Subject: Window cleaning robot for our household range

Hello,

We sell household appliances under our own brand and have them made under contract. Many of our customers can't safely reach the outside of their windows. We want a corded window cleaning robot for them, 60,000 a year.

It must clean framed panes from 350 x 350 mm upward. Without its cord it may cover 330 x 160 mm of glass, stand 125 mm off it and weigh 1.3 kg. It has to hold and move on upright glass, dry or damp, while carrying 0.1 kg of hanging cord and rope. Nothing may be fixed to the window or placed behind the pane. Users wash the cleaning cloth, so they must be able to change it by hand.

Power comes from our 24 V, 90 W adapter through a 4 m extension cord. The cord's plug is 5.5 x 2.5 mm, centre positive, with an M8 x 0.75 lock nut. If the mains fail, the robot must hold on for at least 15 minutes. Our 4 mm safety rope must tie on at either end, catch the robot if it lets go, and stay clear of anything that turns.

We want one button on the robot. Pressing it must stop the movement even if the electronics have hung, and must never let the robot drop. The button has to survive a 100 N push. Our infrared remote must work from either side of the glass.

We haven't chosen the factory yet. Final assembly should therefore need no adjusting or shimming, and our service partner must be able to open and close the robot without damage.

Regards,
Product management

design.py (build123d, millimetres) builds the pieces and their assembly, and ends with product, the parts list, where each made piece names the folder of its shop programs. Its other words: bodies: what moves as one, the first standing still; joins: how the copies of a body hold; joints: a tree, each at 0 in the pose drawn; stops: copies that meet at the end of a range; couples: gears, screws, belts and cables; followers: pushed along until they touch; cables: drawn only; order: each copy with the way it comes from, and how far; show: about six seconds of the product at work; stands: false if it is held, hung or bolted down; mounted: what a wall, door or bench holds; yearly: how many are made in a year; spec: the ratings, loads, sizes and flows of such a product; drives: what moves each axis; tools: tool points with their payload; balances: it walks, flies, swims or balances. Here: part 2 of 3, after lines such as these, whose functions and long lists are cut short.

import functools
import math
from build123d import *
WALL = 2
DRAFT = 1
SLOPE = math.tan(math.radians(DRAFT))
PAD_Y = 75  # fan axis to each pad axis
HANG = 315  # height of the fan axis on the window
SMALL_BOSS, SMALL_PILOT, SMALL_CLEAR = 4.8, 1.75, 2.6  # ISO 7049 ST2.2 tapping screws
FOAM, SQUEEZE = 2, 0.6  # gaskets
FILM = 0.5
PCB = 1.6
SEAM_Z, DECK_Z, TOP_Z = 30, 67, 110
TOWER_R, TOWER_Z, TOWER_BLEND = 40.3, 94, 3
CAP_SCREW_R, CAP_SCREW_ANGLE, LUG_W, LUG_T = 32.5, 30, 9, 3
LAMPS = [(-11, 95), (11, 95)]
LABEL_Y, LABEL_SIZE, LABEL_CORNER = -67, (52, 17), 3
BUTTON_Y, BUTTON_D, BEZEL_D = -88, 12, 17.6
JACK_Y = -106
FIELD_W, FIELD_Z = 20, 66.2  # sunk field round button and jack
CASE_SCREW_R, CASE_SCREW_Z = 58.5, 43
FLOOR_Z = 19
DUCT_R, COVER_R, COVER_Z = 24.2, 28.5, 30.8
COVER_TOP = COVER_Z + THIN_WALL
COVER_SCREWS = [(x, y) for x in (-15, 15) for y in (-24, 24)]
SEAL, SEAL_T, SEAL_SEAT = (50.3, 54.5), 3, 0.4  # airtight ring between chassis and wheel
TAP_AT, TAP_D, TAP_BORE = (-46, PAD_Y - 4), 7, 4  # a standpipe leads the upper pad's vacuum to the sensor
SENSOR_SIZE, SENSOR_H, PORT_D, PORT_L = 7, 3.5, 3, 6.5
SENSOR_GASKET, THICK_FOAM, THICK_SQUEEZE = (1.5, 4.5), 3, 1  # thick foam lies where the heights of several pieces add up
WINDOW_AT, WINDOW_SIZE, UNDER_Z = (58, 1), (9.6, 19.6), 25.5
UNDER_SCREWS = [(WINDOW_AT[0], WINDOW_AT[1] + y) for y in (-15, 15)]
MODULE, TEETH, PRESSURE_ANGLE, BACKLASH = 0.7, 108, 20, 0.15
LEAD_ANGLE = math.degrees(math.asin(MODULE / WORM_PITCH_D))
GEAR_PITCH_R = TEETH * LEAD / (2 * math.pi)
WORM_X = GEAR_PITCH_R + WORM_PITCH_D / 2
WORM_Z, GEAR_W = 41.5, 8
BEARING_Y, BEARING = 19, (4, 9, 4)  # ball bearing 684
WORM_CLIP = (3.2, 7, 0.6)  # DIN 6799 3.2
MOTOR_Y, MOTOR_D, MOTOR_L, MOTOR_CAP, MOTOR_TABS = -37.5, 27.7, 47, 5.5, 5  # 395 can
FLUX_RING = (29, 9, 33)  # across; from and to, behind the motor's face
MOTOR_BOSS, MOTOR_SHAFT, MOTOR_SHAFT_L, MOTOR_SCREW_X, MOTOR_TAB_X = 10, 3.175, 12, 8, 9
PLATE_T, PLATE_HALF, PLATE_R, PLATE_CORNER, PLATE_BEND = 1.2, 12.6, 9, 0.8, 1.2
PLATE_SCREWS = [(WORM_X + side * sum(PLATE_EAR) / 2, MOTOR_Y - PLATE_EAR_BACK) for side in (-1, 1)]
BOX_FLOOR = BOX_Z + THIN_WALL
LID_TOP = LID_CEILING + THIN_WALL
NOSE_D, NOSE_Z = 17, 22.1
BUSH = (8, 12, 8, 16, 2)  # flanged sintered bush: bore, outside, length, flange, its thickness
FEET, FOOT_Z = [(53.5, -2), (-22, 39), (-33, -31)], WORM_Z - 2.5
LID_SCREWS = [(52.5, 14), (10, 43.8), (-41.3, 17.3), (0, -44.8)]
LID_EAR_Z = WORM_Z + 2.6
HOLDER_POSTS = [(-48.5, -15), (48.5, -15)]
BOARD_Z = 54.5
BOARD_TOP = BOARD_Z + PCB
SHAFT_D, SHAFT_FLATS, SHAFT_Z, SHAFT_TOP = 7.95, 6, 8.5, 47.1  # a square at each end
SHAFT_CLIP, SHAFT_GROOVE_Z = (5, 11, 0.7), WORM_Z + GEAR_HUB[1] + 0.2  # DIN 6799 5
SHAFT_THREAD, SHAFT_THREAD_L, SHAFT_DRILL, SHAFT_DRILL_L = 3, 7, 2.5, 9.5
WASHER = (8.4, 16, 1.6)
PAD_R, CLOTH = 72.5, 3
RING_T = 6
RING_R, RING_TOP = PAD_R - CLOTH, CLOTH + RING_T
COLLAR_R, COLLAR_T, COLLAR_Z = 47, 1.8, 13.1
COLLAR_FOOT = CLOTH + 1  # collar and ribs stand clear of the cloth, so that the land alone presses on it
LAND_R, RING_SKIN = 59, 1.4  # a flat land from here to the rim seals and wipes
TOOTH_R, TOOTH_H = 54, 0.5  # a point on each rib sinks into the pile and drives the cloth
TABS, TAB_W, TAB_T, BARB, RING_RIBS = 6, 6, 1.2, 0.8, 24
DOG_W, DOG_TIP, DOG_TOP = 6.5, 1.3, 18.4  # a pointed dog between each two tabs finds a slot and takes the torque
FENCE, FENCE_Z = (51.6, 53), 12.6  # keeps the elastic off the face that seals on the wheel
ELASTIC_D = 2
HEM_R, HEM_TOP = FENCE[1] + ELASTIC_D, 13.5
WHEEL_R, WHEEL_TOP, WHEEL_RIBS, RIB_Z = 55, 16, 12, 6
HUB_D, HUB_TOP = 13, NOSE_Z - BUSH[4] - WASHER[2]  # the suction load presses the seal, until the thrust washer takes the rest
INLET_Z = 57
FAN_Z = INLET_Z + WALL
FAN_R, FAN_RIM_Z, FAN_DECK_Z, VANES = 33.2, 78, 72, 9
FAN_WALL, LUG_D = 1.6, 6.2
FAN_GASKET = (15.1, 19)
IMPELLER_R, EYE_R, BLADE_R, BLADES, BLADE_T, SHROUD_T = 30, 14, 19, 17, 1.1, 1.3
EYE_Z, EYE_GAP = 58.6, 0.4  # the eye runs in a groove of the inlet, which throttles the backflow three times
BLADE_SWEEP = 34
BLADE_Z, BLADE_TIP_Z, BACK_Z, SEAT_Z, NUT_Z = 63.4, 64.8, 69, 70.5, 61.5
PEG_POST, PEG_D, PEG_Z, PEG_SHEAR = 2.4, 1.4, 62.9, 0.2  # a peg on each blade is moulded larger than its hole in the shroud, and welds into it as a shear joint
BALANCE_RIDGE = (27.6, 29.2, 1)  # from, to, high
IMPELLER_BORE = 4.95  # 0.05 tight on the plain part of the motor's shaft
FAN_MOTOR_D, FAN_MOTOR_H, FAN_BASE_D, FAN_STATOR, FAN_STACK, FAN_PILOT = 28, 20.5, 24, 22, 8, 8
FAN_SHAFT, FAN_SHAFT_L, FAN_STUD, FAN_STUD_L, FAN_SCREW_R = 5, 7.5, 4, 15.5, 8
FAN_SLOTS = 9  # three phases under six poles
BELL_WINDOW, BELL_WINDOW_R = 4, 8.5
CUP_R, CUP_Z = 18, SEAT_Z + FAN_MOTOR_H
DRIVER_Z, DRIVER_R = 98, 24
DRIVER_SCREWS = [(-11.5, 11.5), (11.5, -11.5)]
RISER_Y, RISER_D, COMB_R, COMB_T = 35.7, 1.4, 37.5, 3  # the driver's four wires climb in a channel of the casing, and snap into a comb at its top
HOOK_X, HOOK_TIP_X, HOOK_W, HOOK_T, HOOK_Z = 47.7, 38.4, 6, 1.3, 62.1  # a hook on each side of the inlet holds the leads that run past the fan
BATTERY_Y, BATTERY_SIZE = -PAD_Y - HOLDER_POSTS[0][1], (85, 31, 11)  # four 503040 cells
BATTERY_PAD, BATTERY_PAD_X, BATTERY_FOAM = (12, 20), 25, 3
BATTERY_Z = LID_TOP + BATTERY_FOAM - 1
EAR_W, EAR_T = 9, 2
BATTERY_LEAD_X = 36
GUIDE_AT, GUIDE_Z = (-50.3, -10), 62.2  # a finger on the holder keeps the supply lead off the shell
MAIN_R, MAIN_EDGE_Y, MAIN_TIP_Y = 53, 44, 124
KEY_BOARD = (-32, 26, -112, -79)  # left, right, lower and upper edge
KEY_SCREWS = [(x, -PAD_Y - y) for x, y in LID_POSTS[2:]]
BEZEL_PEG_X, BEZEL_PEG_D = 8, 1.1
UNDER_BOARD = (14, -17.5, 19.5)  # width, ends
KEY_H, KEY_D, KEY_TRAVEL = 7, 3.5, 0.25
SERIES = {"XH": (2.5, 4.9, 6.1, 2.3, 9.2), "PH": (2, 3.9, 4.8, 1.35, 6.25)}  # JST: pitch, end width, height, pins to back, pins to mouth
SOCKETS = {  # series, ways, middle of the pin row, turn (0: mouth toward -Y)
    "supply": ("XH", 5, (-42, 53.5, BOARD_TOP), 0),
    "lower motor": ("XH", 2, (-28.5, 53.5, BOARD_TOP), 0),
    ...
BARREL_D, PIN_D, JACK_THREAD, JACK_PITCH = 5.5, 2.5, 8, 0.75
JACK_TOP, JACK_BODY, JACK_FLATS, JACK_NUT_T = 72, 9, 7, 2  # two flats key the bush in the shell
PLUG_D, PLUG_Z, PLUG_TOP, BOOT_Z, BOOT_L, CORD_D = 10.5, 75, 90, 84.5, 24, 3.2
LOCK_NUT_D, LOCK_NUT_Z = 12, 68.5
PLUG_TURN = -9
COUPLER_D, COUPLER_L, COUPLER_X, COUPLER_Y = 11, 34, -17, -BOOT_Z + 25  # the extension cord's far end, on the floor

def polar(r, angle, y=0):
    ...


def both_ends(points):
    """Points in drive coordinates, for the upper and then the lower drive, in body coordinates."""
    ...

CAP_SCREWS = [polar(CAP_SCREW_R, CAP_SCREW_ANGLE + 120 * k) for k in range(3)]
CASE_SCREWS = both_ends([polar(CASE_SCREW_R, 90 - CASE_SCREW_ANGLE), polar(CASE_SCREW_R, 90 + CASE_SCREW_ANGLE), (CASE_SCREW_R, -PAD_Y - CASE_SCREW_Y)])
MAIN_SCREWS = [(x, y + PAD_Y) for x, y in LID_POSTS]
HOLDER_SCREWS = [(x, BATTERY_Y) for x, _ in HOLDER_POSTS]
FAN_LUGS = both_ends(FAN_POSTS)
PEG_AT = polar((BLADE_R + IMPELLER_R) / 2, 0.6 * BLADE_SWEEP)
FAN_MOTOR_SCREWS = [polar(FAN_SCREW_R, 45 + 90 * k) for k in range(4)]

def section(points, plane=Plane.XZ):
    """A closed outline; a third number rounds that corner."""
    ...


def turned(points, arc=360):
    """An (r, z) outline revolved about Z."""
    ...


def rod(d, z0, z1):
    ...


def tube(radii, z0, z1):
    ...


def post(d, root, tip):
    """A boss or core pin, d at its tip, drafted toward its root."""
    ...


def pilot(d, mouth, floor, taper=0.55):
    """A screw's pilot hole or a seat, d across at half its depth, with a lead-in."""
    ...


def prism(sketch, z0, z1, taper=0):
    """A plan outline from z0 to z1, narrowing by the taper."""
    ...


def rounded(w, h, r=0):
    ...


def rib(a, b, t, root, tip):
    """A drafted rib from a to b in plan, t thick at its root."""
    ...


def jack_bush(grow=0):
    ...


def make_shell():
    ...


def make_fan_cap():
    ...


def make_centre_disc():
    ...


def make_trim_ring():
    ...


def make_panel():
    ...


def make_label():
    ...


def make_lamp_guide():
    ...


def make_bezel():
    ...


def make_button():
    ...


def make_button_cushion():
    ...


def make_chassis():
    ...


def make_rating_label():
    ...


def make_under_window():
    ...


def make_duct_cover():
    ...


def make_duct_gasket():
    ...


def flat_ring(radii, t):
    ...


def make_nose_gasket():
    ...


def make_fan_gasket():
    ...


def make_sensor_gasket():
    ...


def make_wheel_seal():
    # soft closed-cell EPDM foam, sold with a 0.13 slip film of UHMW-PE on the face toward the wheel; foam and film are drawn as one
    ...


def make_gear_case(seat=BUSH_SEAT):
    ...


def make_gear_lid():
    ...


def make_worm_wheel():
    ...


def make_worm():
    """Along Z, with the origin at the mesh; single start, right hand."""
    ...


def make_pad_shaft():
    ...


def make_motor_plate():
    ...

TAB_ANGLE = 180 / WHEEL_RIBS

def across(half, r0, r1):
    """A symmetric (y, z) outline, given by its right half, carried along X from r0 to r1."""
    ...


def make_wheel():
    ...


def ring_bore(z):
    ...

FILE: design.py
def pointed(profile, width, root, top):
    """A finger of the ring's collar with this (r, z) section, its tip drawn to a point."""
    shoulder = top - (DOG_TOP - WHEEL_TOP) * (width - DOG_TIP) / (DOG_W - DOG_TIP)
    with BuildPart() as finger:
        add(turned(profile, 12))
        add(across([(width / 2 + (shoulder - root) * SLOPE, root), (width / 2, shoulder), (DOG_TIP / 2, top)], COLLAR_R - 3, COLLAR_R + 3), mode=Mode.INTERSECT)
    return finger.part


@functools.cache
def make_cleaning_ring():
    edge, skin_z, outer, trough = RING_T / 2 - 0.05, RING_TOP - RING_SKIN, COLLAR_R + COLLAR_T, RING_R - 3.2
    step, land_top, tab_top = LAND_R - 1, CLOTH + RING_SKIN, DOG_TOP - 0.2
    dog = pointed([(ring_bore(COLLAR_Z), COLLAR_Z), (outer, COLLAR_Z), (outer - 0.07, DOG_TOP - 1.2), (outer - 0.7, DOG_TOP), (COLLAR_R + 0.45, DOG_TOP), (COLLAR_R + 0.12, DOG_TOP - 0.8)], DOG_W, COLLAR_Z, DOG_TOP)
    # snap tabs, each between two slits, with a 37 degree lead-in and a 45 degree release
    tab = pointed([(ring_bore(RING_TOP), RING_TOP), (COLLAR_R + TAB_T + 0.15, RING_TOP), (COLLAR_R + TAB_T - 0.05, tab_top - 0.8), (COLLAR_R + TAB_T - 0.4, tab_top), (COLLAR_R + 0.2, tab_top),
                   (COLLAR_R - BARB, WHEEL_TOP + 0.9), (COLLAR_R - BARB, WHEEL_TOP + BARB - 0.2), (ring_bore(WHEEL_TOP - 0.2), WHEEL_TOP - 0.2)], TAB_W, RING_TOP, tab_top)
    with BuildPart() as tooth:
        extrude(section([(TOOTH_R - 2, COLLAR_FOOT), (TOOTH_R - 0.3, CLOTH - TOOTH_H), (TOOTH_R + 0.3, CLOTH - TOOTH_H), (TOOTH_R + 2, COLLAR_FOOT)]), 0.55, both=True)
    with BuildPart() as ring:
        add(turned([(ring_bore(COLLAR_FOOT), COLLAR_FOOT), (outer + 0.1, COLLAR_FOOT), (outer + 0.2, skin_z), (step - 0.1, skin_z), (step, CLOTH, 1), (RING_R, CLOTH, edge), (RING_R, RING_TOP, edge),
                    (trough, RING_TOP), (trough - 0.1, land_top, 0.5), (step + RING_SKIN + 0.1, land_top, 0.5), (step + RING_SKIN, RING_TOP),
                    (FENCE[1], RING_TOP), (FENCE[1] - 0.07, FENCE_Z), (FENCE[0] + 0.7, FENCE_Z), (FENCE[0] + 0.05, FENCE_Z - 0.9), (FENCE[0], RING_TOP),
                    (outer + 0.08, RING_TOP), (outer, COLLAR_Z), (ring_bore(COLLAR_Z), COLLAR_Z)]))
        with PolarLocations(0, RING_RIBS):
            add(rib((outer - 0.5, 0), (step + 0.5, 0), 1.3, skin_z, COLLAR_FOOT))
            add(tooth.part)
        with PolarLocations(0, RING_RIBS // 2):
            add(rib((step + 1, 0), (trough + 0.5, 0), 1.2, land_top - 0.2, RING_TOP - 0.3))
        with PolarLocations(0, TABS, TAB_ANGLE):
            add(prism(Pos(COLLAR_R + 1, 0) * rounded(4, TAB_W + 3.4), COLLAR_Z, RING_TOP, DRAFT), mode=Mode.SUBTRACT)
            add(tab)
        with PolarLocations(0, TABS, -TAB_ANGLE):
            add(dog)
    return ring.part


def cloth_edge(inner):
    """The cloth's section from a radius out and round the ring's rim, below the seam."""
    with BuildSketch(Plane.XZ) as sketch:
        with Locations((RING_R - RING_T / 2, CLOTH + RING_T / 2)):
            Circle(RING_T / 2 + CLOTH)
            Circle(RING_T / 2, mode=Mode.SUBTRACT)
            Rectangle(PAD_R, PAD_R, align=(Align.MIN, Align.MAX), mode=Mode.INTERSECT)
        with Locations((inner, 0)):
            Rectangle(RING_R - RING_T / 2 - inner, CLOTH, align=Align.MIN)
    return sketch.sketch


@functools.cache
def make_pad_face():
    with BuildPart() as face:
        revolve(cloth_edge(0), Axis.Z)
    return face.part


@functools.cache
def make_pad_hem():
    with BuildPart() as hem:
        revolve(cloth_edge(HEM_R).mirror(Plane.XY.offset(CLOTH + RING_T / 2)), Axis.Z)
        add(tube((HEM_R, HEM_R + CLOTH), RING_TOP, HEM_TOP))  # the edge gathers round the elastic
    return hem.part


def make_hem_elastic():
    with BuildPart() as elastic:
        Torus(HEM_R - ELASTIC_D / 2, ELASTIC_D / 2)
    return elastic.part


# ================================================================ fan
@functools.cache
def make_fan_inlet():
    lip, collar, floor = EYE_R - EYE_GAP, EYE_R + SHROUD_T + EYE_GAP, EYE_Z - 0.6
    root, end = FAN_R + FAN_WALL - 2, HOOK_X + HOOK_T
    with BuildPart() as hook:  # the mould reaches its underside through the window in its arm
        add(prism(Pos((root + end) / 2, 0) * rounded(end - root, HOOK_W + 5, 1), INLET_Z, INLET_Z + HOOK_T))
        add(prism(Pos((HOOK_TIP_X + end) / 2, 0) * rounded(end - HOOK_TIP_X, HOOK_W), INLET_Z + HOOK_T, HOOK_Z + HOOK_T, DRAFT))
        add(hook_window(), mode=Mode.SUBTRACT)
    with BuildPart() as inlet:
        with BuildSketch(Plane.XY.offset(INLET_Z)):
            add(fan_flange())
        extrude(amount=WALL)
        add(tube((FAN_R - 1.5, FAN_R - 0.15), FAN_Z, FAN_Z + 1.5))  # pilot for the casing
        add(tube((FAN_GASKET[1] + 0.4, FAN_GASKET[1] + 1.7), INLET_Z - 1.5, INLET_Z))
        add(rod(2 * collar + 2.6, FAN_Z, FAN_Z + 1))
        add(turned([(0, INLET_Z), (lip - 0.4, INLET_Z), (lip - 1.2, INLET_Z + 0.8), (lip - 1.2, FAN_Z + 0.8), (lip, FAN_Z + 0.8), (lip, floor), (collar, floor), (collar, FAN_Z + 0.7),
                    (collar + 0.3, FAN_Z + 1), (0, FAN_Z + 1)]), mode=Mode.SUBTRACT)
        with PolarLocations(0, 2):
            add(hook.part)
    return inlet.part


def hook_window():
    return prism(Pos((HOOK_TIP_X - 0.6 + HOOK_X) / 2, 0) * rounded(HOOK_X - HOOK_TIP_X + 0.6, HOOK_W + 1.2), INLET_Z, HOOK_Z, DRAFT)


def wire_channel():
    return prism(Pos(0, FAN_R + FAN_WALL + 2.7) * rounded(10.2, 6), FAN_Z, FAN_RIM_Z - COMB_T, 0.7)


def fan_flange():
    with BuildSketch() as sketch:
        Circle(FAN_R + FAN_WALL)
        for x, y in FAN_LUGS:
            SlotCenterPoint((0.9 * x, 0.9 * y), (x, y), LUG_D)
        with Locations(*FAN_LUGS):
            Circle(SMALL_CLEAR / 2, mode=Mode.SUBTRACT)
    return sketch.sketch


@functools.cache
def make_fan_casing():
    lean, deck, top = (FAN_DECK_Z - FAN_Z) * SLOPE, FAN_DECK_Z + FAN_WALL, CUP_Z + WALL
    with BuildPart() as riser:
        add(prism(Pos(0, FAN_R + 3.3) * rounded(13.2, 6), FAN_Z, FAN_RIM_Z, 0.6))
        add(post(2 * COMB_R, FAN_Z, FAN_RIM_Z), mode=Mode.INTERSECT)
    with BuildSketch() as comb:
        with Locations((0, RISER_Y)), GridLocations(SERIES["XH"][0], 0, 4, 1):
            Circle(RISER_D / 2 + 0.05)
            Rectangle(RISER_D - 0.25, 3, align=(Align.CENTER, Align.MIN))
    with BuildPart() as casing:
        with BuildSketch(Plane.XY.offset(FAN_Z)):
            add(fan_flange())
            Circle(FAN_R + 1, mode=Mode.SUBTRACT)
        extrude(amount=WALL)
        add(turned([(FAN_R, FAN_Z), (FAN_R + FAN_WALL, FAN_Z), (FAN_R + FAN_WALL, FAN_Z + WALL), (FAN_R + FAN_WALL - 0.3, FAN_RIM_Z), (FAN_R - lean + 0.1, FAN_RIM_Z), (FAN_R - lean, FAN_DECK_Z)]))
        add(turned([(CUP_R + 0.35, FAN_DECK_Z), (IMPELLER_R - 1, FAN_DECK_Z), (IMPELLER_R - 1, deck), (CUP_R + FAN_WALL + 0.35, deck, 1), (CUP_R + FAN_WALL, top, 1), (0, top), (0, CUP_Z), (CUP_R, CUP_Z)]))
        add(riser.part)
        add(wire_channel(), mode=Mode.SUBTRACT)
        add(prism(comb.sketch, FAN_RIM_Z - COMB_T, FAN_RIM_Z), mode=Mode.SUBTRACT)
        with PolarLocations(0, VANES):
            add(rib((CUP_R + 1.2, 0), (FAN_R + 0.3, -4), 1.4, FAN_DECK_Z, FAN_RIM_Z))
        with Locations(*DRIVER_SCREWS):
            add(post(SMALL_BOSS, top, DRIVER_Z))
            add(pilot(SMALL_PILOT, DRIVER_Z, CUP_Z), mode=Mode.SUBTRACT)
        with BuildSketch(Plane.XY.offset(CUP_Z)):
            Circle(FAN_PILOT / 2 + 0.05)
            with Locations(*FAN_MOTOR_SCREWS):
                Circle(1.6)
            with PolarLocations(12.4, 4):  # cooling air and the phase leads
                RectangleRounded(8, 8, 1.5)
        extrude(amount=WALL, mode=Mode.SUBTRACT)
    return casing.part


def shroud_line(r):
    return BLADE_Z + (BLADE_TIP_Z - BLADE_Z) * (r - BLADE_R) / (IMPELLER_R - BLADE_R)


@functools.cache
def make_impeller(peg=PEG_D):
    with BuildSketch() as blade:
        SlotArc(Edge.make_three_point_arc(polar(BLADE_R + 0.65, 0), PEG_AT, polar(IMPELLER_R - 0.8, BLADE_SWEEP)), BLADE_T + 0.1)
    with BuildPart() as vane:
        add(prism(blade.sketch, BACK_Z, BLADE_Z - 0.1, 0.7))
        with Locations(PEG_AT):
            add(post(PEG_POST, BACK_Z, BLADE_Z - 0.1))
        add(turned([(0, 60), (IMPELLER_R, 60), (IMPELLER_R, BLADE_TIP_Z), (BLADE_R - 1, shroud_line(BLADE_R - 1)), (0, BLADE_Z - 1)]), mode=Mode.SUBTRACT)
        with Locations(PEG_AT):
            add(rod(peg, PEG_Z, BLADE_TIP_Z))
    with BuildPart() as impeller:
        add(turned([(0, NUT_Z), (4.4, NUT_Z), (4.7, BACK_Z, 1.5), (IMPELLER_R, BACK_Z), (IMPELLER_R, SEAT_Z), (0, SEAT_Z)]))
        with PolarLocations(0, BLADES):
            add(vane.part)
        add(pilot(IMPELLER_BORE, SEAT_Z, NUT_Z, 0), mode=Mode.SUBTRACT)
    return impeller.part


@functools.cache
def make_impeller_shroud():
    step, (near, far, high) = BLADE_Z + 0.5, BALANCE_RIDGE  # the step centres the blades
    under = lambda r: shroud_line(r) - SHROUD_T
    with BuildPart() as shroud:
        # the ridge is stock for balancing: with the rotor on its own bearings it is cut back to G6.3, 0.1 g mm, and that cut is left out
        add(turned([(EYE_R, EYE_Z), (EYE_R + SHROUD_T - 0.05, EYE_Z), (EYE_R + SHROUD_T, under(EYE_R + SHROUD_T), 1.5), (near, under(near)), (near + 0.2, under(near) - high),
                    (far - 0.2, under(near) - high), (far, under(IMPELLER_R)), (IMPELLER_R, under(IMPELLER_R)), (IMPELLER_R, BLADE_TIP_Z),
                    (BLADE_R, BLADE_Z), (BLADE_R, step), (EYE_R + 0.1, step - 0.6, 3.2)]))
        with PolarLocations(0, BLADES), Locations(PEG_AT):
            add(rod(PEG_D, PEG_Z - 1, BLADE_TIP_Z), mode=Mode.SUBTRACT)
            add(rod(PEG_D + PEG_SHEAR + 0.1, shroud_line(math.hypot(*PEG_AT)) - 0.4, BLADE_TIP_Z), mode=Mode.SUBTRACT)  # takes the peg's tip before the weld
    return shroud.part


# ================================================================ battery holder and boards
@functools.cache
def make_battery_holder():
    w, h, t = BATTERY_SIZE
    ceiling, wall = BATTERY_Z + t, 1.3
    with BuildPart() as holder:
        add(prism(rounded(w + 0.6 + 2 * wall, h + 0.6 + 2 * wall, 2.3), BOARD_Z, ceiling + wall, DRAFT))
        with BuildSketch(Plane.XY.offset(BOARD_Z)):
            SlotCenterToCenter(2 * HOLDER_POSTS[1][0], EAR_W)
            with Locations((GUIDE_AT[0] - 1.2, GUIDE_AT[1])):
                RectangleRounded(10, 6, 1, align=(Align.MIN, Align.CENTER))
            with GridLocations(2 * HOLDER_POSTS[1][0], 0, 2, 1):
                Circle(SMALL_CLEAR / 2, mode=Mode.SUBTRACT)
        extrude(amount=EAR_T)
        add(prism(Pos(GUIDE_AT) * rounded(1.5, 4.5), BOARD_Z + EAR_T, GUIDE_Z, DRAFT))
        add(prism(rounded(w + 0.6, h + 0.6, 1), BOARD_Z, ceiling, DRAFT), mode=Mode.SUBTRACT)
        with Locations((BATTERY_LEAD_X, h / 2 + 1)):
            add(prism(rounded(8, 4), BOARD_Z, BOARD_Z + 5.5, DRAFT), mode=Mode.SUBTRACT)
        with GridLocations(26, 0, 3, 1):
            add(prism(rounded(18, 19, 3), ceiling, ceiling + wall), mode=Mode.SUBTRACT)
    return holder.part


@functools.cache
def make_battery_pad():
    with BuildPart() as pad:
        extrude(rounded(*BATTERY_PAD, 2), BATTERY_FOAM)
    return pad.part


def bare_board(outline, screws, pegs=()):
    with BuildPart() as board:
        with BuildSketch():
            add(outline)
            with Locations(*screws):
                Circle(1.2, mode=Mode.SUBTRACT)
            for peg in pegs:
                with Locations(peg):
                    Circle(BEZEL_PEG_D / 2 + 0.15, mode=Mode.SUBTRACT)
        extrude(amount=PCB)
    return board.part


@functools.cache
def make_main_board():
    with BuildSketch() as outline:
        with Locations((0, PAD_Y)):
            Circle(MAIN_R)
            Rectangle(2 * MAIN_R, PAD_Y, align=(Align.CENTER, Align.MAX))
        with Locations((0, MAIN_EDGE_Y)):
            Rectangle(3 * MAIN_R, MAIN_TIP_Y - MAIN_EDGE_Y, align=(Align.CENTER, Align.MIN), mode=Mode.INTERSECT)
        fillet(outline.vertices().group_by(Axis.Y)[0], 1)
    return bare_board(outline.sketch, MAIN_SCREWS)


@functools.cache
def make_button_board():
    left, right, lower, upper = KEY_BOARD
    return bare_board(Pos((left + right) / 2, (lower + upper) / 2) * rounded(right - left, upper - lower, 3), KEY_SCREWS, [(x, BUTTON_Y) for x in (-BEZEL_PEG_X, BEZEL_PEG_X)])


@functools.cache
def make_fan_board():
    with BuildSketch() as outline:
        Circle(DRIVER_R)
    return bare_board(outline.sketch, DRIVER_SCREWS)


@functools.cache
def make_under_board():
    width, near, far = UNDER_BOARD
    return bare_board(Pos(WINDOW_AT[0], (near + far) / 2) * rounded(width, far - near, 1), UNDER_SCREWS)


# ================================================================ bought parts
def pan_screw(d, length, head, height, point):
    """Cross-recessed pan head; the origin lies under the head."""
    tip = (0.1 * d, -length) if point else (0.38 * d, -length)
    with BuildPart() as screw:
        add(turned([(0, -length), tip, (d / 2, (0.8 if point else 0.12) * d - length), (d / 2, 0), (head / 2, 0), (head / 2, height, 0.5 * height), (0, height)]))
        with Locations((0, 0, height)):
            Box(0.5 * head, 0.12 * head, 1.1 * height, mode=Mode.SUBTRACT)
            Box(0.12 * head, 0.5 * head, 1.1 * height, mode=Mode.SUBTRACT)
    return screw.part


def e_clip(groove, outside, t):
    with BuildPart() as clip:
        with BuildSketch():
            Circle(outside / 2)
            Circle(groove / 2, mode=Mode.SUBTRACT)
            Polygon((0, -0.42 * groove), (outside, -0.5 * groove), (outside, 0.5 * groove), (0, 0.42 * groove), align=None, mode=Mode.SUBTRACT)
        extrude(amount=t)
    return clip.part


def make_bush():
    bore, outside, length, flange, t = BUSH
    with BuildPart() as bush:
        add(turned([(bore / 2, t - length), (outside / 2, t - length), (outside / 2, 0), (flange / 2, 0), (flange / 2, t), (bore / 2, t)]))
        rims = bush.edges().filter_by(GeomType.CIRCLE).group_by(Axis.Z)
        chamfer(rims[0] + rims[-1], 0.4)
    return bush.part


def make_bearing_inner():
    return flat_ring((BEARING[0] / 2, 2.8), BEARING[2])


def make_bearing_outer():
    r, w = BEARING[1] / 2, BEARING[2]
    with BuildPart() as ring:
        add(turned([(2.85, 0.3), (3.7, 0.3), (3.7, 0), (r, 0), (r, w), (3.7, w), (3.7, w - 0.3), (2.85, w - 0.3)]))
    return ring.part


def make_pad_motor():
    r, bore, can, (ring, near, far) = MOTOR_D / 2, MOTOR_SHAFT / 2 + 0.02, MOTOR_CAP - MOTOR_L, FLUX_RING
    with BuildPart() as motor:
        add(turned([(bore, 2), (MOTOR_BOSS / 2, 2), (MOTOR_BOSS / 2, 0), (r, 0, 0.9), (r, -near), (ring / 2, -near), (ring / 2, -far), (r, -far), (r, can), (r - 0.5, can), (r - 0.5, -MOTOR_L),
                    (MOTOR_BOSS / 2, -MOTOR_L), (MOTOR_BOSS / 2, -MOTOR_L - 2.5), (bore, -MOTOR_L - 2.5)]))
        with GridLocations(2 * MOTOR_TAB_X, 0, 2, 1):
            add(prism(rounded(0.4, 2.8), -MOTOR_L, -MOTOR_L - MOTOR_TABS))
        with GridLocations(2 * MOTOR_SCREW_X, 0, 2, 1):
            add(rod(2.5, -4, 0), mode=Mode.SUBTRACT)
    return motor.part


def make_pad_motor_shaft():
    """Its rear end stands out of the motor, and rests on the anvil while the worm is pressed on."""
    r, rear = MOTOR_SHAFT / 2, -MOTOR_L - 3.5
    with BuildPart() as shaft:
        add(turned([(0, rear), (r, rear), (r, MOTOR_SHAFT_L - 0.7), (r - 0.3, MOTOR_SHAFT_L), (0, MOTOR_SHAFT_L)]))
    return shaft.part


def make_fan_motor_base():
    with BuildPart() as base:
        with BuildSketch():
            Circle(FAN_BASE_D / 2)
            with PolarLocations(FAN_BASE_D / 2, 4, 45):
                Circle(5, mode=Mode.SUBTRACT)
            with PolarLocations(FAN_SCREW_R, 4):
                Circle(1.5, mode=Mode.SUBTRACT)
        extrude(amount=3.5)
        add(rod(FAN_PILOT, -1.5, 0))
        add(rod(11.2, 0, FAN_MOTOR_H - 3))  # the tube with the two ball bearings
        add(rod(4.1, 0, FAN_MOTOR_H), mode=Mode.SUBTRACT)
    return base.part


def make_fan_motor_windings():
    middle = (FAN_MOTOR_H + 0.9) / 2
    with BuildPart() as stator:
        add(tube((5.6, FAN_STATOR / 2), middle - FAN_STACK / 2, middle + FAN_STACK / 2))
        add(tube((5.6, FAN_STATOR / 2 - 1), 4.2, FAN_MOTOR_H - 3.3))
        with PolarLocations(FAN_STATOR * 0.42, FAN_SLOTS):
            Box(FAN_STATOR * 0.3, 1.1, 2 * FAN_MOTOR_H, mode=Mode.SUBTRACT)
    return stator.part


def make_fan_motor_bell():
    r, bore, h = FAN_MOTOR_D / 2, FAN_STATOR / 2 + 0.25, FAN_MOTOR_H
    with BuildPart() as bell:
        add(turned([(0, 0.5), (2, 0.5), (2, h - 2.5), (bore, h - 2.5), (bore, 4), (r, 4), (r, h - 1.6), (r - 0.6, h - 1), (5.5, h - 1), (5.5, h), (0, h)]))
        with PolarLocations(BELL_WINDOW_R, 6):
            add(prism(rounded(BELL_WINDOW, BELL_WINDOW, 1.1), h - 2.5, h), mode=Mode.SUBTRACT)
        add(turned([(0, h), (FAN_SHAFT / 2, h), (FAN_SHAFT / 2, h + FAN_SHAFT_L - 0.5), (FAN_STUD / 2, h + FAN_SHAFT_L), (FAN_STUD / 2, h + FAN_STUD_L), (0, h + FAN_STUD_L)]))
    return bell.part


def hex_nut(bore, flats, height, collar=0):
    with BuildPart() as nut:
        with BuildSketch():
            RegularPolygon(flats / 2, 6, major_radius=False)
        extrude(amount=height)
        if collar:
            add(turned([(0, height), (0.47 * flats, height), (0.4 * flats, height + collar), (0, height + collar)]))
        add(rod(bore, 0, height + collar), mode=Mode.SUBTRACT)
    return nut.part


def make_battery():
    with BuildPart() as pack:
        Box(*BATTERY_SIZE, align=(Align.CENTER, Align.CENTER, Align.MIN))
        fillet(pack.edges(), 1.5)
    return pack.part


def make_jack():
    """Stands on the button board; its shoulder bears under the deck."""
    # its two pins are left out
    bore, pin_r, floor = BARREL_D / 2 + 0.05, PIN_D / 2 - 0.03, JACK_TOP - 10
    with BuildPart() as jack:
        add(prism(jack_bush(), FIELD_Z - WALL, JACK_TOP))
        chamfer(jack.edges().group_by(Axis.Z)[-1], 0.4)
        add(prism(rounded(JACK_BODY, JACK_BODY, 0.5), BOARD_TOP, FIELD_Z - WALL))
        add(turned([(pin_r, floor), (bore, floor), (bore, JACK_TOP), (0, JACK_TOP), (0, JACK_TOP - 1.5), (pin_r, JACK_TOP - 1.5, 0.8)]), mode=Mode.SUBTRACT)
    return jack.part


def make_dc_plug():
    r, boot = PLUG_D / 2, 3.9
    with BuildPart() as plug:
        add(turned([(PIN_D / 2, JACK_TOP - 9.5), (BARREL_D / 2, JACK_TOP - 9.5), (BARREL_D / 2, JACK_TOP), (3.7, JACK_TOP), (3.7, JACK_TOP + 1), (3, JACK_TOP + 1), (3, PLUG_Z), (r, PLUG_Z),
                    (r, PLUG_TOP, 1.5), (0, PLUG_TOP), (0, JACK_TOP), (PIN_D / 2, JACK_TOP)]))
        with Locations(Location((0, 0, BOOT_Z), (90, 0, 0))):
            add(turned([(0, 0), (boot, 0), (boot, 11), (boot - 0.8, BOOT_L), (0, BOOT_L)]))
            for k in range(4):  # ribs of the strain relief
                add(tube((2.7 - 0.1 * k, 5), 12 + 3 * k, 13 + 3 * k), mode=Mode.SUBTRACT)
    return plug.part


def make_plug_nut():
    r = JACK_THREAD / 2
    with BuildPart() as nut:
        add(turned([(r, LOCK_NUT_Z), (LOCK_NUT_D / 2, LOCK_NUT_Z), (LOCK_NUT_D / 2, PLUG_Z - 0.2), (3.1, PLUG_Z - 0.2), (3.1, JACK_TOP + 1), (r, JACK_TOP + 1)]))
        with PolarLocations(LOCK_NUT_D / 2, 24):
            add(prism(Rot(0, 0, 45) * rounded(0.7, 0.7), LOCK_NUT_Z, PLUG_Z - 1.5), mode=Mode.SUBTRACT)
    return nut.part


def make_cord_coupler():
    """The threaded socket that takes the adapter's plug; the cord enters at the origin."""
    r, neck = COUPLER_D / 2, COUPLER_L - 6
    with BuildPart() as coupler:
        add(turned([(0, 0), (2.6, 0), (3.4, 10), (r, 12), (r, neck, 1), (JACK_THREAD / 2, neck), (JACK_THREAD / 2, COUPLER_L), (BARREL_D / 2 + 0.05, COUPLER_L),
                    (BARREL_D / 2 + 0.05, COUPLER_L - 10), (0, COUPLER_L - 10)]))
    return coupler.part


def make_switch():
    with BuildPart() as switch:
        add(prism(rounded(6, 6), 0, 3.5))
        with GridLocations(7.5, 4.5, 2, 2):
            add(prism(rounded(1.6, 0.7), 0, 0.3))
        add(rod(KEY_D + 0.2, 2.4, 3.5), mode=Mode.SUBTRACT)
    return switch.part


def make_switch_plunger():
    with BuildPart() as plunger:
        add(rod(KEY_D, 2.4 + KEY_TRAVEL, KEY_H))
    return plunger.part


def make_pressure_sensor():
    """Hangs under the board; its port dips into the standpipe with room all round."""
    r, tip = PORT_D / 2, -SENSOR_H - PORT_L
    with BuildPart() as sensor:
        add(prism(rounded(SENSOR_SIZE, SENSOR_SIZE), 0, -SENSOR_H))
        add(turned([(0, tip), (r - 0.5, tip), (r, tip + 1), (r, -SENSOR_H), (0, -SENSOR_H)]))
        with GridLocations(8.4, 2.54, 2, 3):
            add(prism(rounded(1.6, 0.8), 0, -0.3))
        add(rod(1.1, -SENSOR_H, tip), mode=Mode.SUBTRACT)
    return sensor.part


@functools.cache
def make_socket(series, ways):
    """Side-entry header, its mouth toward -Y, with a keyway in its roof."""
    # its pins and the plug's contacts are left out
    pitch, ends, height, back, mouth = SERIES[series]
    width = (ways - 1) * pitch + ends
    with BuildPart() as socket:
        add(prism(Pos(0, (back - mouth) / 2) * rounded(width, back + mouth), 0, height))
        add(prism(Pos(0, -mouth) * rounded(width - 1.6, 10), 0.8, height - 0.8), mode=Mode.SUBTRACT)
        add(prism(Pos(0, -mouth) * rounded(2, 10), height - 0.8, height), mode=Mode.SUBTRACT)
    return socket.part


@functools.cache
def make_plug(series, ways):
    pitch, ends, height, back, mouth = SERIES[series]
    width = (ways - 1) * pitch + ends
    with BuildPart() as plug:
        add(prism(Pos(0, 2.5 - mouth) * rounded(width - 1.56, 5), 0.8, height - 0.8))  # 0.04 tight in its socket
        add(prism(Pos(0, 2.5 - mouth) * rounded(1.8, 5), height - 0.8, height - 0.1))
        add(prism(Pos(0, -mouth - 0.75) * rounded(width - 0.2, 1.5), 0.5, height - 0.1))
    return plug.part


# ================================================================ places
BODY = Location((0, 0, HANG), (90, 0, 0))  # upright on the window, face toward -y
DRIVES = [BODY * Pos(0, PAD_Y), BODY * Location((0, -PAD_Y), (0, 0, 180))]  # upper, lower
WORMS = [d * Location((WORM_X, 0, WORM_Z), (-90, 0, 0)) for d in DRIVES]
FLIP = Rot(180, 0, 0)
FAN_MOTOR = BODY * Location((0, 0, CUP_Z), (0, 0, 45)) * FLIP


def at(x, y, z):
    return BODY * Pos(x, y, z)


def sockets(series, ways):
    return [BODY * Location(spot, (0, 0, turn)) for s, n, spot, turn in SOCKETS.values() if (s, n) == (series, ways)]


if __name__ == "__main__":
    big, long, small = pan_screw(2.9, 9.5, 5.5, 2.4, True), pan_screw(2.9, 13, 5.5, 2.4, True), pan_screw(2.2, 6.5, 4.2, 1.8, True)
    slim = pan_screw(2.2, 9.5, 4.2, 1.8, True)
    motor_screw, fan_screw, wheel_screw = pan_screw(2.5, 4, 5, 2.1, False), pan_screw(3, 5, 5.6, 2.4, False), pan_screw(3, 8, 5.6, 2.4, False)
    bush, washer = make_bush(), flat_ring((WASHER[0] / 2, WASHER[1] / 2), WASHER[2])
    assembly = Compound(children=[
        BODY * make_chassis(),  # Chassis-1
        BODY * make_shell(),  # Shell-1
        BODY * make_fan_cap(),  # Fan cap-1
        BODY * make_centre_disc(),  # Centre disc-1
        BODY * make_trim_ring(),  # Trim ring-1
        at(0, 0, DECK_Z - FILM) * make_panel(),  # Indicator panel-1
        at(0, LABEL_Y, DECK_Z - FILM) * make_label(),  # Warning label-1
        at(*LAMPS[0], 0) * make_lamp_guide(),  # Green lamp guide-1
        at(*LAMPS[1], 0) * make_lamp_guide(),  # Blue lamp guide-1
        at(0, BUTTON_Y, 0) * make_bezel(),  # Button bezel-1
        at(0, BUTTON_Y, 0) * make_button(),  # Button-1
        at(0, BUTTON_Y, BOARD_TOP + KEY_H) * make_button_cushion(),  # Button cushion-1
        at(0, JACK_Y, 0) * make_jack(),  # DC jack-1
        at(0, JACK_Y, FIELD_Z) * hex_nut(JACK_THREAD, 10, JACK_NUT_T),  # Jack nut-1
        at(0, JACK_Y, 0) * Rot(0, 0, PLUG_TURN) * make_dc_plug(),  # DC plug-1
        at(0, JACK_Y, 0) * make_plug_nut(),  # Plug lock nut-1
        Location((COUPLER_X, COUPLER_Y, COUPLER_D / 2), (-90, 0, 0)) * make_cord_coupler(),  # Cord coupler-1
        at(0, 0, FLOOR_Z) * make_rating_label(),  # Rating label-1
        BODY * make_duct_cover(),  # Duct cover-1
        at(0, 0, COVER_Z - FOAM) * make_duct_gasket(),  # Duct gasket-1

        at(*WINDOW_AT, 0) * make_under_window(),  # Underside window-1
        *[d * Pos(0, 0, COVER_TOP) * make_nose_gasket() for d in DRIVES],  # Nose gasket
        *[d * make_gear_case() for d in DRIVES],  # Gear case
        *[d * make_gear_lid() for d in DRIVES],  # Gear lid
        *[d * place * bush for d in DRIVES for place in (Pos(0, 0, BOX_FLOOR), Pos(0, 0, NOSE_Z) * FLIP)],  # Shaft bush
        *[w * Pos(0, 0, MOTOR_Y) * make_pad_motor() for w in WORMS],  # Pad motor
        *[w * Pos(0, 0, MOTOR_Y) * make_pad_motor_shaft() for w in WORMS],  # Pad motor shaft
        *[w * Pos(0, 0, MOTOR_Y) * make_motor_plate() for w in WORMS],  # Motor plate
        *[w * Pos(x, 0, MOTOR_Y + PLATE_T) * motor_screw for w in WORMS for x in (-MOTOR_SCREW_X, MOTOR_SCREW_X)],  # Motor screw
        *[w * make_worm() for w in WORMS],  # Worm
        *[w * Pos(0, 0, BEARING_Y) * make_bearing_inner() for w in WORMS],  # Worm bearing inner ring
        *[w * Pos(0, 0, BEARING_Y) * make_bearing_outer() for w in WORMS],  # Worm bearing outer ring
        *[w * Pos(0, 0, BEARING_Y + BEARING[2]) * e_clip(*WORM_CLIP) for w in WORMS],  # Worm clip
        *[d * Pos(0, 0, WORM_Z) * make_worm_wheel() for d in DRIVES],  # Worm wheel
        *[d * make_pad_shaft() for d in DRIVES],  # Pad shaft
        *[d * Pos(0, 0, SHAFT_GROOVE_Z) * e_clip(*SHAFT_CLIP) for d in DRIVES],  # Shaft clip
        *[d * Pos(0, 0, HUB_TOP) * washer for d in DRIVES],  # Thrust washer
        *[d * Pos(0, 0, FLOOR_Z + SEAL_SEAT - SEAL_T) * make_wheel_seal() for d in DRIVES],  # Wheel seal
        *[d * make_wheel() for d in DRIVES],  # Wheel
        *[d * Pos(0, 0, RIB_Z) * FLIP * wheel_screw for d in DRIVES],  # Wheel screw
        *[d * make_cleaning_ring() for d in DRIVES],  # Cleaning ring
        *[d * make_pad_face() for d in DRIVES],  # Pad cloth
        *[d * make_pad_hem() for d in DRIVES],  # Pad hem
        *[d * Pos(0, 0, RING_TOP + ELASTIC_D / 2) * make_hem_elastic() for d in DRIVES],  # Hem elastic
        at(0, 0, INLET_Z - THICK_FOAM) * make_fan_gasket(),  # Fan gasket-1
        BODY * make_fan_inlet(),  # Fan inlet-1
        BODY * make_fan_casing(),  # Fan casing-1
        BODY * make_impeller(),  # Impeller-1
        BODY * make_impeller_shroud(),  # Impeller shroud-1
        at(0, 0, NUT_Z) * FLIP * hex_nut(FAN_STUD, 7, 3.2, 1.8),  # Impeller nut-1
        FAN_MOTOR * make_fan_motor_base(),  # Fan motor base-1
        FAN_MOTOR * make_fan_motor_windings(),  # Fan motor windings-1
        FAN_MOTOR * make_fan_motor_bell(),  # Fan motor bell-1
        *[at(x, y, CUP_Z + WALL) * fan_screw for x, y in FAN_MOTOR_SCREWS],  # Fan motor screw
        *[at(x, BATTERY_Y, LID_TOP) * make_battery_pad() for x in (-BATTERY_PAD_X, BATTERY_PAD_X)],  # Battery pad
        at(0, BATTERY_Y, BATTERY_Z) * make_battery(),  # Battery-1
        at(0, BATTERY_Y, 0) * make_battery_holder(),  # Battery holder-1
        at(0, 0, BOARD_Z) * make_main_board(),  # Main board-1
        at(0, 0, BOARD_Z) * make_button_board(),  # Button board-1
        at(0, 0, DRIVER_Z) * make_fan_board(),  # Fan driver board-1
        at(0, 0, UNDER_Z) * make_under_board(),  # Underside board-1
        at(0, BUTTON_Y, BOARD_TOP) * make_switch(),  # Tactile switch-1
        at(0, BUTTON_Y, BOARD_TOP) * make_switch_plunger(),  # Switch plunger-1
        at(*TAP_AT, BOARD_Z) * make_pressure_sensor(),  # Pressure sensor-1
        at(*TAP_AT, BOARD_Z - SENSOR_H - THICK_FOAM) * make_sensor_gasket(),  # Sensor gasket-1
        *[s * make_socket("XH", 2) for s in sockets("XH", 2)],  # Socket XH2
        *[s * make_socket("XH", 3) for s in sockets("XH", 3)],  # Socket XH3
        *[s * make_socket("XH", 4) for s in sockets("XH", 4)],  # Socket XH4
        *[s * make_socket("XH", 5) for s in sockets("XH", 5)],  # Socket XH5
        *[s * make_socket("PH", 4) for s in sockets("PH", 4)],  # Socket PH4
        *[s * make_plug("XH", 2) for s in sockets("XH", 2)],  # Plug XH2
        *[s * make_plug("XH", 3) for s in sockets("XH", 3)],  # Plug XH3
        *[s * make_plug("XH", 4) for s in sockets("XH", 4)],  # Plug XH4
        *[s * make_plug("XH", 5) for s in sockets("XH", 5)],  # Plug XH5
        *[s * make_plug("PH", 4) for s in sockets("PH", 4)],  # Plug PH4
        *[at(x, y, CASE_SCREW_Z - WALL) * FLIP * big for x, y in CASE_SCREWS],  # Shell screw
        *[at(x, y, TOWER_Z - LUG_T) * FLIP * big for x, y in CAP_SCREWS],  # Cap screw
        *[at(x, y, COVER_TOP) * big for x, y in COVER_SCREWS],  # Duct screw
        *[at(x, y, WORM_Z) * long for x, y in both_ends(FEET)],  # Drive screw
        *[at(x, y, FAN_Z + WALL) * slim for x, y in FAN_LUGS],  # Fan screw
        *[at(x, y, WORM_Z + PLATE_T) * small for x, y in both_ends(PLATE_SCREWS)],  # Plate screw
        *[at(x, y, LID_EAR_Z) * small for x, y in both_ends(LID_SCREWS)],  # Lid screw
        *[at(x, y, BOARD_TOP) * small for x, y in MAIN_SCREWS],  # Main board screw
        *[at(x, y, BOARD_Z + EAR_T) * small for x, y in HOLDER_SCREWS],  # Holder screw
        *[at(x, y, BOARD_TOP) * small for x, y in KEY_SCREWS],  # Button board screw
        *[at(x, y, DRIVER_Z + PCB) * small for x, y in DRIVER_SCREWS],  # Fan board screw
        *[at(x, y, UNDER_Z + PCB) * small for x, y in UNDER_SCREWS],  # Underside board screw
    ])


# ================================================================ product
def way(x, y, z):
    """A direction in body coordinates, in the product's frame."""
    return [x, -z, y]


def spot(x, y, z):
    return [x, -z, y + HANG]


def copies(name, count, first=1):
    return [f"{name}-{k}" for k in range(first, first + count)]


def made(folder, material, finish, **more):
    return {"folder": folder, "material": material, "finish": finish, **more}


def bought(name, material, finish, grams, **more):
    return {"bought": name, "material": material, "finish": finish, "grams": grams, **more}


def thread(male, d, pitch, z0, z1, x=0, y=0):
    return {"male": male, "d": d, "pitch": pitch, "from": [x, y, z0], "to": [x, y, z1]}


def put(names, direction=(0, 0, 1), travel=60, **more):
    return {"put": [names] if isinstance(names, str) else names, "from": way(*direction), "travel": travel, **more}


def connector(kind, role):
    """The copy of a Socket or Plug that serves a role."""
    size = SOCKETS[role][:2]
    return f"{kind} {size[0]}{size[1]}-{[r for r in SOCKETS if SOCKETS[r][:2] == size].index(role) + 1}"


def plug_in(role):
    return put(connector("Plug", role), (*polar(1, SOCKETS[role][3] - 90), 0), 6)


def pin(role, k=None, out=0):
    """Where the lead, or its k-th wire, leaves a plug."""
    series, ways, middle, turn = SOCKETS[role]
    pitch, _, height, _, mouth = SERIES[series]
    across = 0 if k is None else (k - (ways + 1) / 2) * pitch
    return tuple((Location(middle, (0, 0, turn)) * Pos(across, -mouth - 1.5 - out, height / 2)).position)


def lead(d, colour, corners):
    """A lead in the body: straight runs between corners, bent at 3.2 diameters."""
    p = [Vector(c) for c in corners]
    runs = [(b - a).normalized() for a, b in zip(p, p[1:])]
    through = [(p[0], runs[0])]
    for corner, before, after in zip(p[1:], runs, runs[1:]):
        back = max(3.2 * d * math.tan(math.radians(before.get_angle(after)) / 2), d)
        through += [(corner - before * back, before), (corner + after * back, after)]
    through.append((p[-1], runs[-1]))
    return {"d": d, "finish": f"{colour} plastic", "through": [["body", spot(*q), way(*w)] for q, w in through]}


def drive_steps(k, s):
    """Builds drive k; s is 1 for the upper and -1 for the lower one."""
    along = (0, s, 0)
    motor = [{"put": [f"Pad motor-{k}", f"Pad motor shaft-{k}"]}, put(f"Motor plate-{k}", along, 15), put(copies("Motor screw", 2, 2 * k - 1), along, 15), put(f"Worm-{k}", along, 15),
             put([f"Worm bearing inner ring-{k}", f"Worm bearing outer ring-{k}"], along, 10), put(f"Worm clip-{k}", (-s, 0, 0), 8)]
    spindle = [{"put": [f"Pad shaft-{k}"]}, put(f"Worm wheel-{k}", travel=12), put(f"Shaft clip-{k}", (-s, 0, 0), 12)]
    helix = 2 * math.pi * GEAR_PITCH_R / math.tan(math.radians(LEAD_ANGLE))
    return [{"group": f"motor {k}", "steps": motor}, {"group": f"spindle {k}", "steps": spindle},
            {"group": f"drive {k}", "steps": [{"put": [f"Gear case-{k}"]}, put(f"Shaft bush-{2 * k - 1}", travel=15), put(f"Shaft bush-{2 * k}", DOWN, 15), put(f"@motor {k}", travel=30),
                                              put(copies("Plate screw", 2, 2 * k - 1), travel=20),
                                              put(f"@spindle {k}", travel=40, lead=helix, at=spot(0, s * PAD_Y, 0)), put(f"Gear lid-{k}", travel=20), put(copies("Lid screw", 4, 4 * k - 3), travel=20)]}]


def pad_body(k):
    return [f"{name}-{k}" for name in ("Pad cloth", "Pad hem", "Hem elastic", "Cleaning ring", "Wheel", "Wheel screw", "Thrust washer", "Pad shaft", "Worm wheel", "Shaft clip")]


def worm_body(k):
    return [f"{name}-{k}" for name in ("Worm", "Pad motor shaft", "Worm bearing inner ring", "Worm clip")]


DOWN = (0, 0, -1)
MAIN_SOCKETS = list(SOCKETS)[:6]
PAD_MOTOR = "brushed DC motor 395 with flux ring, 24 V 17 W, through shaft 3.175, with suppression capacitors; 8000 rpm free, 24 mN m at 6700 rpm and 0.95 A, stall 140 mN m"
FAN_UNIT = "brushless blower motor 2208, outer rotor, 6 poles, 24 V 50 W, 1700 rpm/V, 0.3 A idle, 28000 rpm at most; ground shaft 5 with M4 end"
PLUG_UNIT = "right-angle DC plug 5.5 x 2.5 with lock nut, 24 V 5 A, on the extension cord"
JACK_UNIT = "upright DC jack 5.5 x 2.5 for boards, threaded bush M8 with two flats, 24 V 5 A"
SWITCH_UNIT = "tactile switch 6 x 6 x 7, surface mount, 3.5 N"
WHITE, BLACK, NYLON = "#f6f6f6 plastic", "black plastic", "dark grey plastic"
MOTOR_TORQUE, MOTOR_LIMIT, MOTOR_RPM, WORM_FRICTION = 0.024, 0.039, 6700, 0.08  # N m rated, and at the driver's 1.5 A limit; greased acetal on polished steel
WORM_EFFICIENCY = math.tan(math.radians(LEAD_ANGLE)) / math.tan(math.radians(LEAD_ANGLE) + math.atan(WORM_FRICTION / math.cos(math.radians(PRESSURE_ANGLE))))
PAD_DRIVE = {"rated": round(MOTOR_TORQUE * TEETH * WORM_EFFICIENCY, 2), "peak": round(MOTOR_LIMIT * TEETH * WORM_EFFICIENCY, 2), "speed": 6 * MOTOR_RPM / TEETH}
FAN_KV, FAN_IDLE, FAN_AMPS, FAN_LIMIT, FAN_RPM = 1700, 0.3, 2.8, 3, 23500  # rpm a volt; phase current idle, rated and at the driver's limit
FAN_DRIVE = {**{word: round((amps - FAN_IDLE) * 30 / math.pi / FAN_KV, 3) for word, amps in (("rated", FAN_AMPS), ("peak", FAN_LIMIT))}, "speed": 6 * FAN_RPM}
TAB_Y, RUN_Z = PAD_Y + MOTOR_Y - MOTOR_L - MOTOR_TABS, pin("battery")[2]
SUPPLY_X, SUPPLY_Z = GUIDE_AT[0] + 2.7, HOOK_Z - 1.9
FOUR_CORES = [(1, "red"), (2, "black"), (3, "yellow"), (4, "blue")]

pieces = {
    "Chassis": made("chassis", "ABS", BLACK),
    "Shell": made("shell", "ABS", WHITE),
    "Fan cap": made("fan_cap", "ABS", WHITE),
    "Centre disc": made("centre_disc", "ABS", BLACK),
    "Trim ring": made("trim_ring", "ABS", "chrome"),
    "Indicator panel": made("panel", "PC", "#26343a plastic"),
    "Warning label": made("label", "PET", BLACK),
    "Rating label": made("rating_label", "PET", "#d9dbe0 plastic"),
    "Green lamp guide": made("lamp_guide", "PC", "#35c48a plastic"),
    "Blue lamp guide": made("lamp_guide", "PC", "#2f9fc4 plastic"),
    "Button bezel": made("bezel", "ABS", BLACK),
    "Button": made("button", "ABS", WHITE),
    "Button cushion": made("button_cushion", "silicone", "white rubber"),
    "Duct cover": made("duct_cover", "ABS", BLACK),
    "Duct gasket": made("duct_gasket", "foam", "grey foam"),
    "Nose gasket": made("nose_gasket", "foam", "grey foam"),
    "Fan gasket": made("fan_gasket", "foam", "grey foam"),
    "Sensor gasket": made("sensor_gasket", "foam", "grey foam"),
    "Underside window": made("under_window", "PC", "clear"),
    "Gear case": made("gear_case", "PA6-GF30", NYLON),
    "Gear lid": made("gear_lid", "PA6-GF30", NYLON),
    "Motor plate": made("motor_plate", "galvanised steel DX51D", "zinc steel"),
    "Worm": made("worm", "free-cutting steel 11SMnPb30", "steel"),
    "Worm wheel": made("worm_wheel", "acetal (POM)", "#eeeae0 plastic"),
    "Pad shaft": made("pad_shaft", "stainless steel 303", "stainless steel", threads=[thread(False, SHAFT_THREAD, 0.5, SHAFT_Z, SHAFT_Z + SHAFT_THREAD_L)]),
    "Wheel seal": made("wheel_seal", "foam", "grey foam"),
    "Wheel": made("wheel", "PC-ABS", BLACK),
    "Cleaning ring": made("cleaning_ring", "ABS", BLACK),
    "Pad cloth": made("pad_cloth", "fabric", "#9cc4d6 fabric"),
    "Pad hem": made("pad_hem", "fabric", "#9cc4d6 fabric"),
    "Fan inlet": made("fan_inlet", "PA6-GF30", NYLON),
    "Fan casing": made("fan_casing", "PA6-GF30", NYLON),
    "Impeller": made("impeller", "PA6-GF30", "grey plastic"),
    "Impeller shroud": made("impeller_shroud", "PA6-GF30", "grey plastic"),
    "Battery holder": made("battery_holder", "ABS", BLACK),
    "Battery pad": made("battery_pad", "foam", "grey foam"),
    "Main board": made("main_board", "FR4", "green"),
    "Button board": made("button_board", "FR4", "green"),
    "Fan driver board": made("fan_board", "FR4", "green"),
    "Underside board": made("under_board", "FR4", "green"),
    "Pad motor": bought(PAD_MOTOR, "steel", "zinc steel", 105, threads=[thread(False, 2.5, 0.45, 0, -3, x) for x in (-MOTOR_SCREW_X, MOTOR_SCREW_X)]),
    "Pad motor shaft": bought(PAD_MOTOR, "steel", "steel", 4),
    "Fan motor base": bought(FAN_UNIT, "aluminium 6061", "black anodised", 5, threads=[thread(False, 3, 0.5, 0, 3.5, *polar(FAN_SCREW_R, 90 * k)) for k in range(4)]),
    "Fan motor windings": bought(FAN_UNIT, "copper on silicon steel", "copper", 15),
    "Fan motor bell": bought(FAN_UNIT, "aluminium and steel", "grey anodised", 16, threads=[thread(True, FAN_STUD, 0.7, FAN_MOTOR_H + FAN_SHAFT_L, FAN_MOTOR_H + FAN_STUD_L)]),
    "Impeller nut": {"bought": "ISO10511 M4"},
    "Shaft bush": bought("flanged sintered bush 8 x 12 x 8, flange 16 x 2", "sintered bronze SINT-A50, oil-soaked", "bronze", 4.5),
    "Thrust washer": bought("ptfe washer M8, 8.4 x 16 x 1.6", "PTFE", "white plastic", 0.5),
    "Worm bearing inner ring": {"bought": "BEARING 684"},
    "Worm bearing outer ring": {"bought": "BEARING 684"},
    "Hem elastic": bought("braided elastic cord 2 mm", "rubber in a polyester braid", "white fabric", 0.8),
    "Worm clip": {"bought": "DIN6799 3.2"},
    "Shaft clip": {"bought": "DIN6799 5"},
    "Battery": bought("lithium-ion battery pack 4S 14.8 V 0.6 Ah, with protection board and thermistor", "lithium polymer cells in shrink sleeve", "#2a5fb4 plastic", 58),
    "DC jack": bought(JACK_UNIT, "brass, nickel-plated", "nickel", 4, threads=[thread(True, JACK_THREAD, JACK_PITCH, FIELD_Z - WALL, JACK_TOP)]),
    "Jack nut": bought("thin panel nut M8x0.75, hexagon 10, 2 thick, brass", "brass", "nickel", 0.6, threads=[thread(False, JACK_THREAD, JACK_PITCH, 0, JACK_NUT_T)]),
    "DC plug": bought(PLUG_UNIT, "PVC on brass", BLACK, 5),
    "Plug lock nut": bought(PLUG_UNIT, "brass, nickel-plated", "nickel", 3, threads=[thread(False, JACK_THREAD, JACK_PITCH, LOCK_NUT_Z, JACK_TOP + 1)]),
    "Cord coupler": bought("threaded in-line DC socket 5.5 x 2.5 for the adapter's plug, 24 V 5 A, on the extension cord", "PVC on brass", BLACK, 5),
    "Tactile switch": bought(SWITCH_UNIT, "PA6, tinned brass legs", BLACK, 0.25),
    "Switch plunger": bought(SWITCH_UNIT, "POM", "grey plastic", 0.05),
    "Pressure sensor": bought("gauge pressure sensor XGZP6859D, -10 to 0 kPa, I2C, 3.3 V", "PPS, tinned copper legs", BLACK, 0.4),
    **{f"Socket {s}{n}": bought(f"side-entry header JST S{n}B-{s}, {n} pins, {3 if s == 'XH' else 2} A", "PA66, tinned brass pins", "#f2efe6 plastic", 0.15 * n) for s, n, *_ in SOCKETS.values()},
    **{f"Plug {s}{n}": bought(f"keyed crimp plug JST {s}, {n} contacts, {3 if s == 'XH' else 2} A", "PA66", "#f2efe6 plastic", 0.12 * n) for s, n, *_ in SOCKETS.values()},
    **{f"{name} screw": {"bought": "TAPPING 2.9x9.5"} for name in ("Shell", "Cap", "Duct")},
    "Drive screw": {"bought": "TAPPING 2.9x13"},
    "Fan screw": {"bought": "TAPPING 2.2x9.5"},
    **{f"{name} screw": {"bought": "TAPPING 2.2x6.5"} for name in ("Plate", "Lid", "Main board", "Holder", "Button board", "Fan board", "Underside board")},
    # the machine screws carry a thread-locking patch, which is left out
    "Motor screw": {"bought": "ISO7045 M2.5x4"},
    "Fan motor screw": {"bought": "ISO7045 M3x5"},
    "Wheel screw": {"bought": "ISO7045 M3x8"},
}
MOVING = {
    "upper pad": pad_body(1),
    "upper worm": worm_body(1),
    "lower worm": worm_body(2),
    "impeller": ["Impeller-1", "Impeller shroud-1", "Impeller nut-1", "Fan motor bell-1"],
    "button": ["Button-1", "Button cushion-1"],
    "plunger": ["Switch plunger-1"],
}

order = [
    *drive_steps(1, 1), *drive_steps(2, -1),
    {"group": "duct", "steps": [{"put": ["Duct cover-1"]}, put("Duct gasket-1", DOWN, 10), put(copies("Nose gasket", 2), travel=10)]},
    {"group": "impeller", "steps": [{"put": ["Impeller-1"]}, put("Impeller shroud-1", DOWN, 15)]},
    {"group": "fan driver", "steps": [{"put": ["Fan driver board-1"]}, put([connector("Socket", "driver"), connector("Socket", "phases")], travel=10)]},
    {"group": "fan", "steps": [{"put": ["Fan casing-1"]}, put(["Fan motor base-1", "Fan motor windings-1", "Fan motor bell-1"], DOWN, 40), put(copies("Fan motor screw", 4), travel=15),
                               put("@impeller", DOWN, 20), put("Impeller nut-1", DOWN, 15), put("@fan driver", travel=15), put(copies("Fan board screw", 2), travel=15),
                               plug_in("phases")]},
    {"group": "inlet", "steps": [{"put": ["Fan inlet-1"]}, put("Fan gasket-1", DOWN, 10)]},
    {"group": "controller", "steps": [{"put": ["Main board-1"]}, put([connector("Socket", role) for role in MAIN_SOCKETS], travel=10), put("Pressure sensor-1", DOWN, 10),
                                      put("Sensor gasket-1", DOWN, 10)]},
    {"group": "receiver", "steps": [{"put": ["Underside board-1"]}, put(connector("Socket", "under board"), travel=10), plug_in("under board")]},
    {"group": "key", "steps": [{"put": ["Button board-1"]}, put(["Tactile switch-1", "Switch plunger-1"], travel=10), put([connector("Socket", "key board"), "DC jack-1"], travel=10)]},
    {"group": "button", "steps": [{"put": ["Button-1"]}, put("Button cushion-1", DOWN, 15)]},
    {"group": "top", "steps": [{"put": ["Shell-1"]}, put("Fan cap-1", travel=20), put(copies("Cap screw", 3), DOWN, 70), put("Trim ring-1", travel=10), put("Centre disc-1", travel=10),
                               put(["Indicator panel-1", "Warning label-1"], travel=10), put(["Green lamp guide-1", "Blue lamp guide-1"], DOWN, 40)]},
    # cloth, hem and elastic are sewn together first, and then stretched over the ring
    *[{"group": f"mop {k}", "steps": [{"put": [f"Cleaning ring-{k}"]}, put(f"Pad cloth-{k}", DOWN, 15), put(f"Pad hem-{k}", travel=20), put(f"Hem elastic-{k}", travel=20)]} for k in (1, 2)],
    {"put": ["Chassis-1"]},
    put("Underside window-1", travel=30), put("@receiver", travel=30), put(copies("Underside board screw", 2), travel=30),
    put("@duct", travel=30), put(copies("Duct screw", 4), travel=40),
    put("@drive 1"), put("@drive 2"), put(copies("Drive screw", 6), travel=30),
    put("@controller", travel=20), put(copies("Main board screw", 4), travel=20),
    put("@inlet", travel=20), put("@fan", travel=20), put(copies("Fan screw", 4), travel=50),
    put(copies("Battery pad", 2), travel=20), put("Battery-1", travel=20), put("Battery holder-1", travel=20), put(copies("Holder screw", 2), travel=20),
    put("@key", travel=20), put(copies("Button board screw", 2), travel=20), put("@button", travel=20), put("Button bezel-1", travel=20),
    *[plug_in(role) for role in ("lower motor", "upper motor", "underside", "fan", "driver", "key board", "supply", "battery")],  # the leads go under their hooks; none runs to the shell
    put("@top", travel=90), put(copies("Shell screw", 6), DOWN, 50), put("Jack nut-1", travel=15), put("Rating label-1", DOWN, 20),
    put(copies("Wheel seal", 2), DOWN, 20), put(copies("Thrust washer", 2), DOWN, 20), put(copies("Wheel", 2), DOWN, 20), put(copies("Wheel screw", 2), DOWN, 20),
    put("@mop 1", DOWN, 25), put("@mop 2", DOWN, 25),
    put(["DC plug-1", "Plug lock nut-1"], travel=15), put("Cord coupler-1", travel=15),
]
ALL = [name for step in order for inner in step.get("steps", [step]) for name in inner["put"] if name[0] != "@"]
ANCHORED = pad_body(2) + ["Cord coupler-1"]  # what stands still: the lower pad on the glass and, no part of it, the coupler on the floor
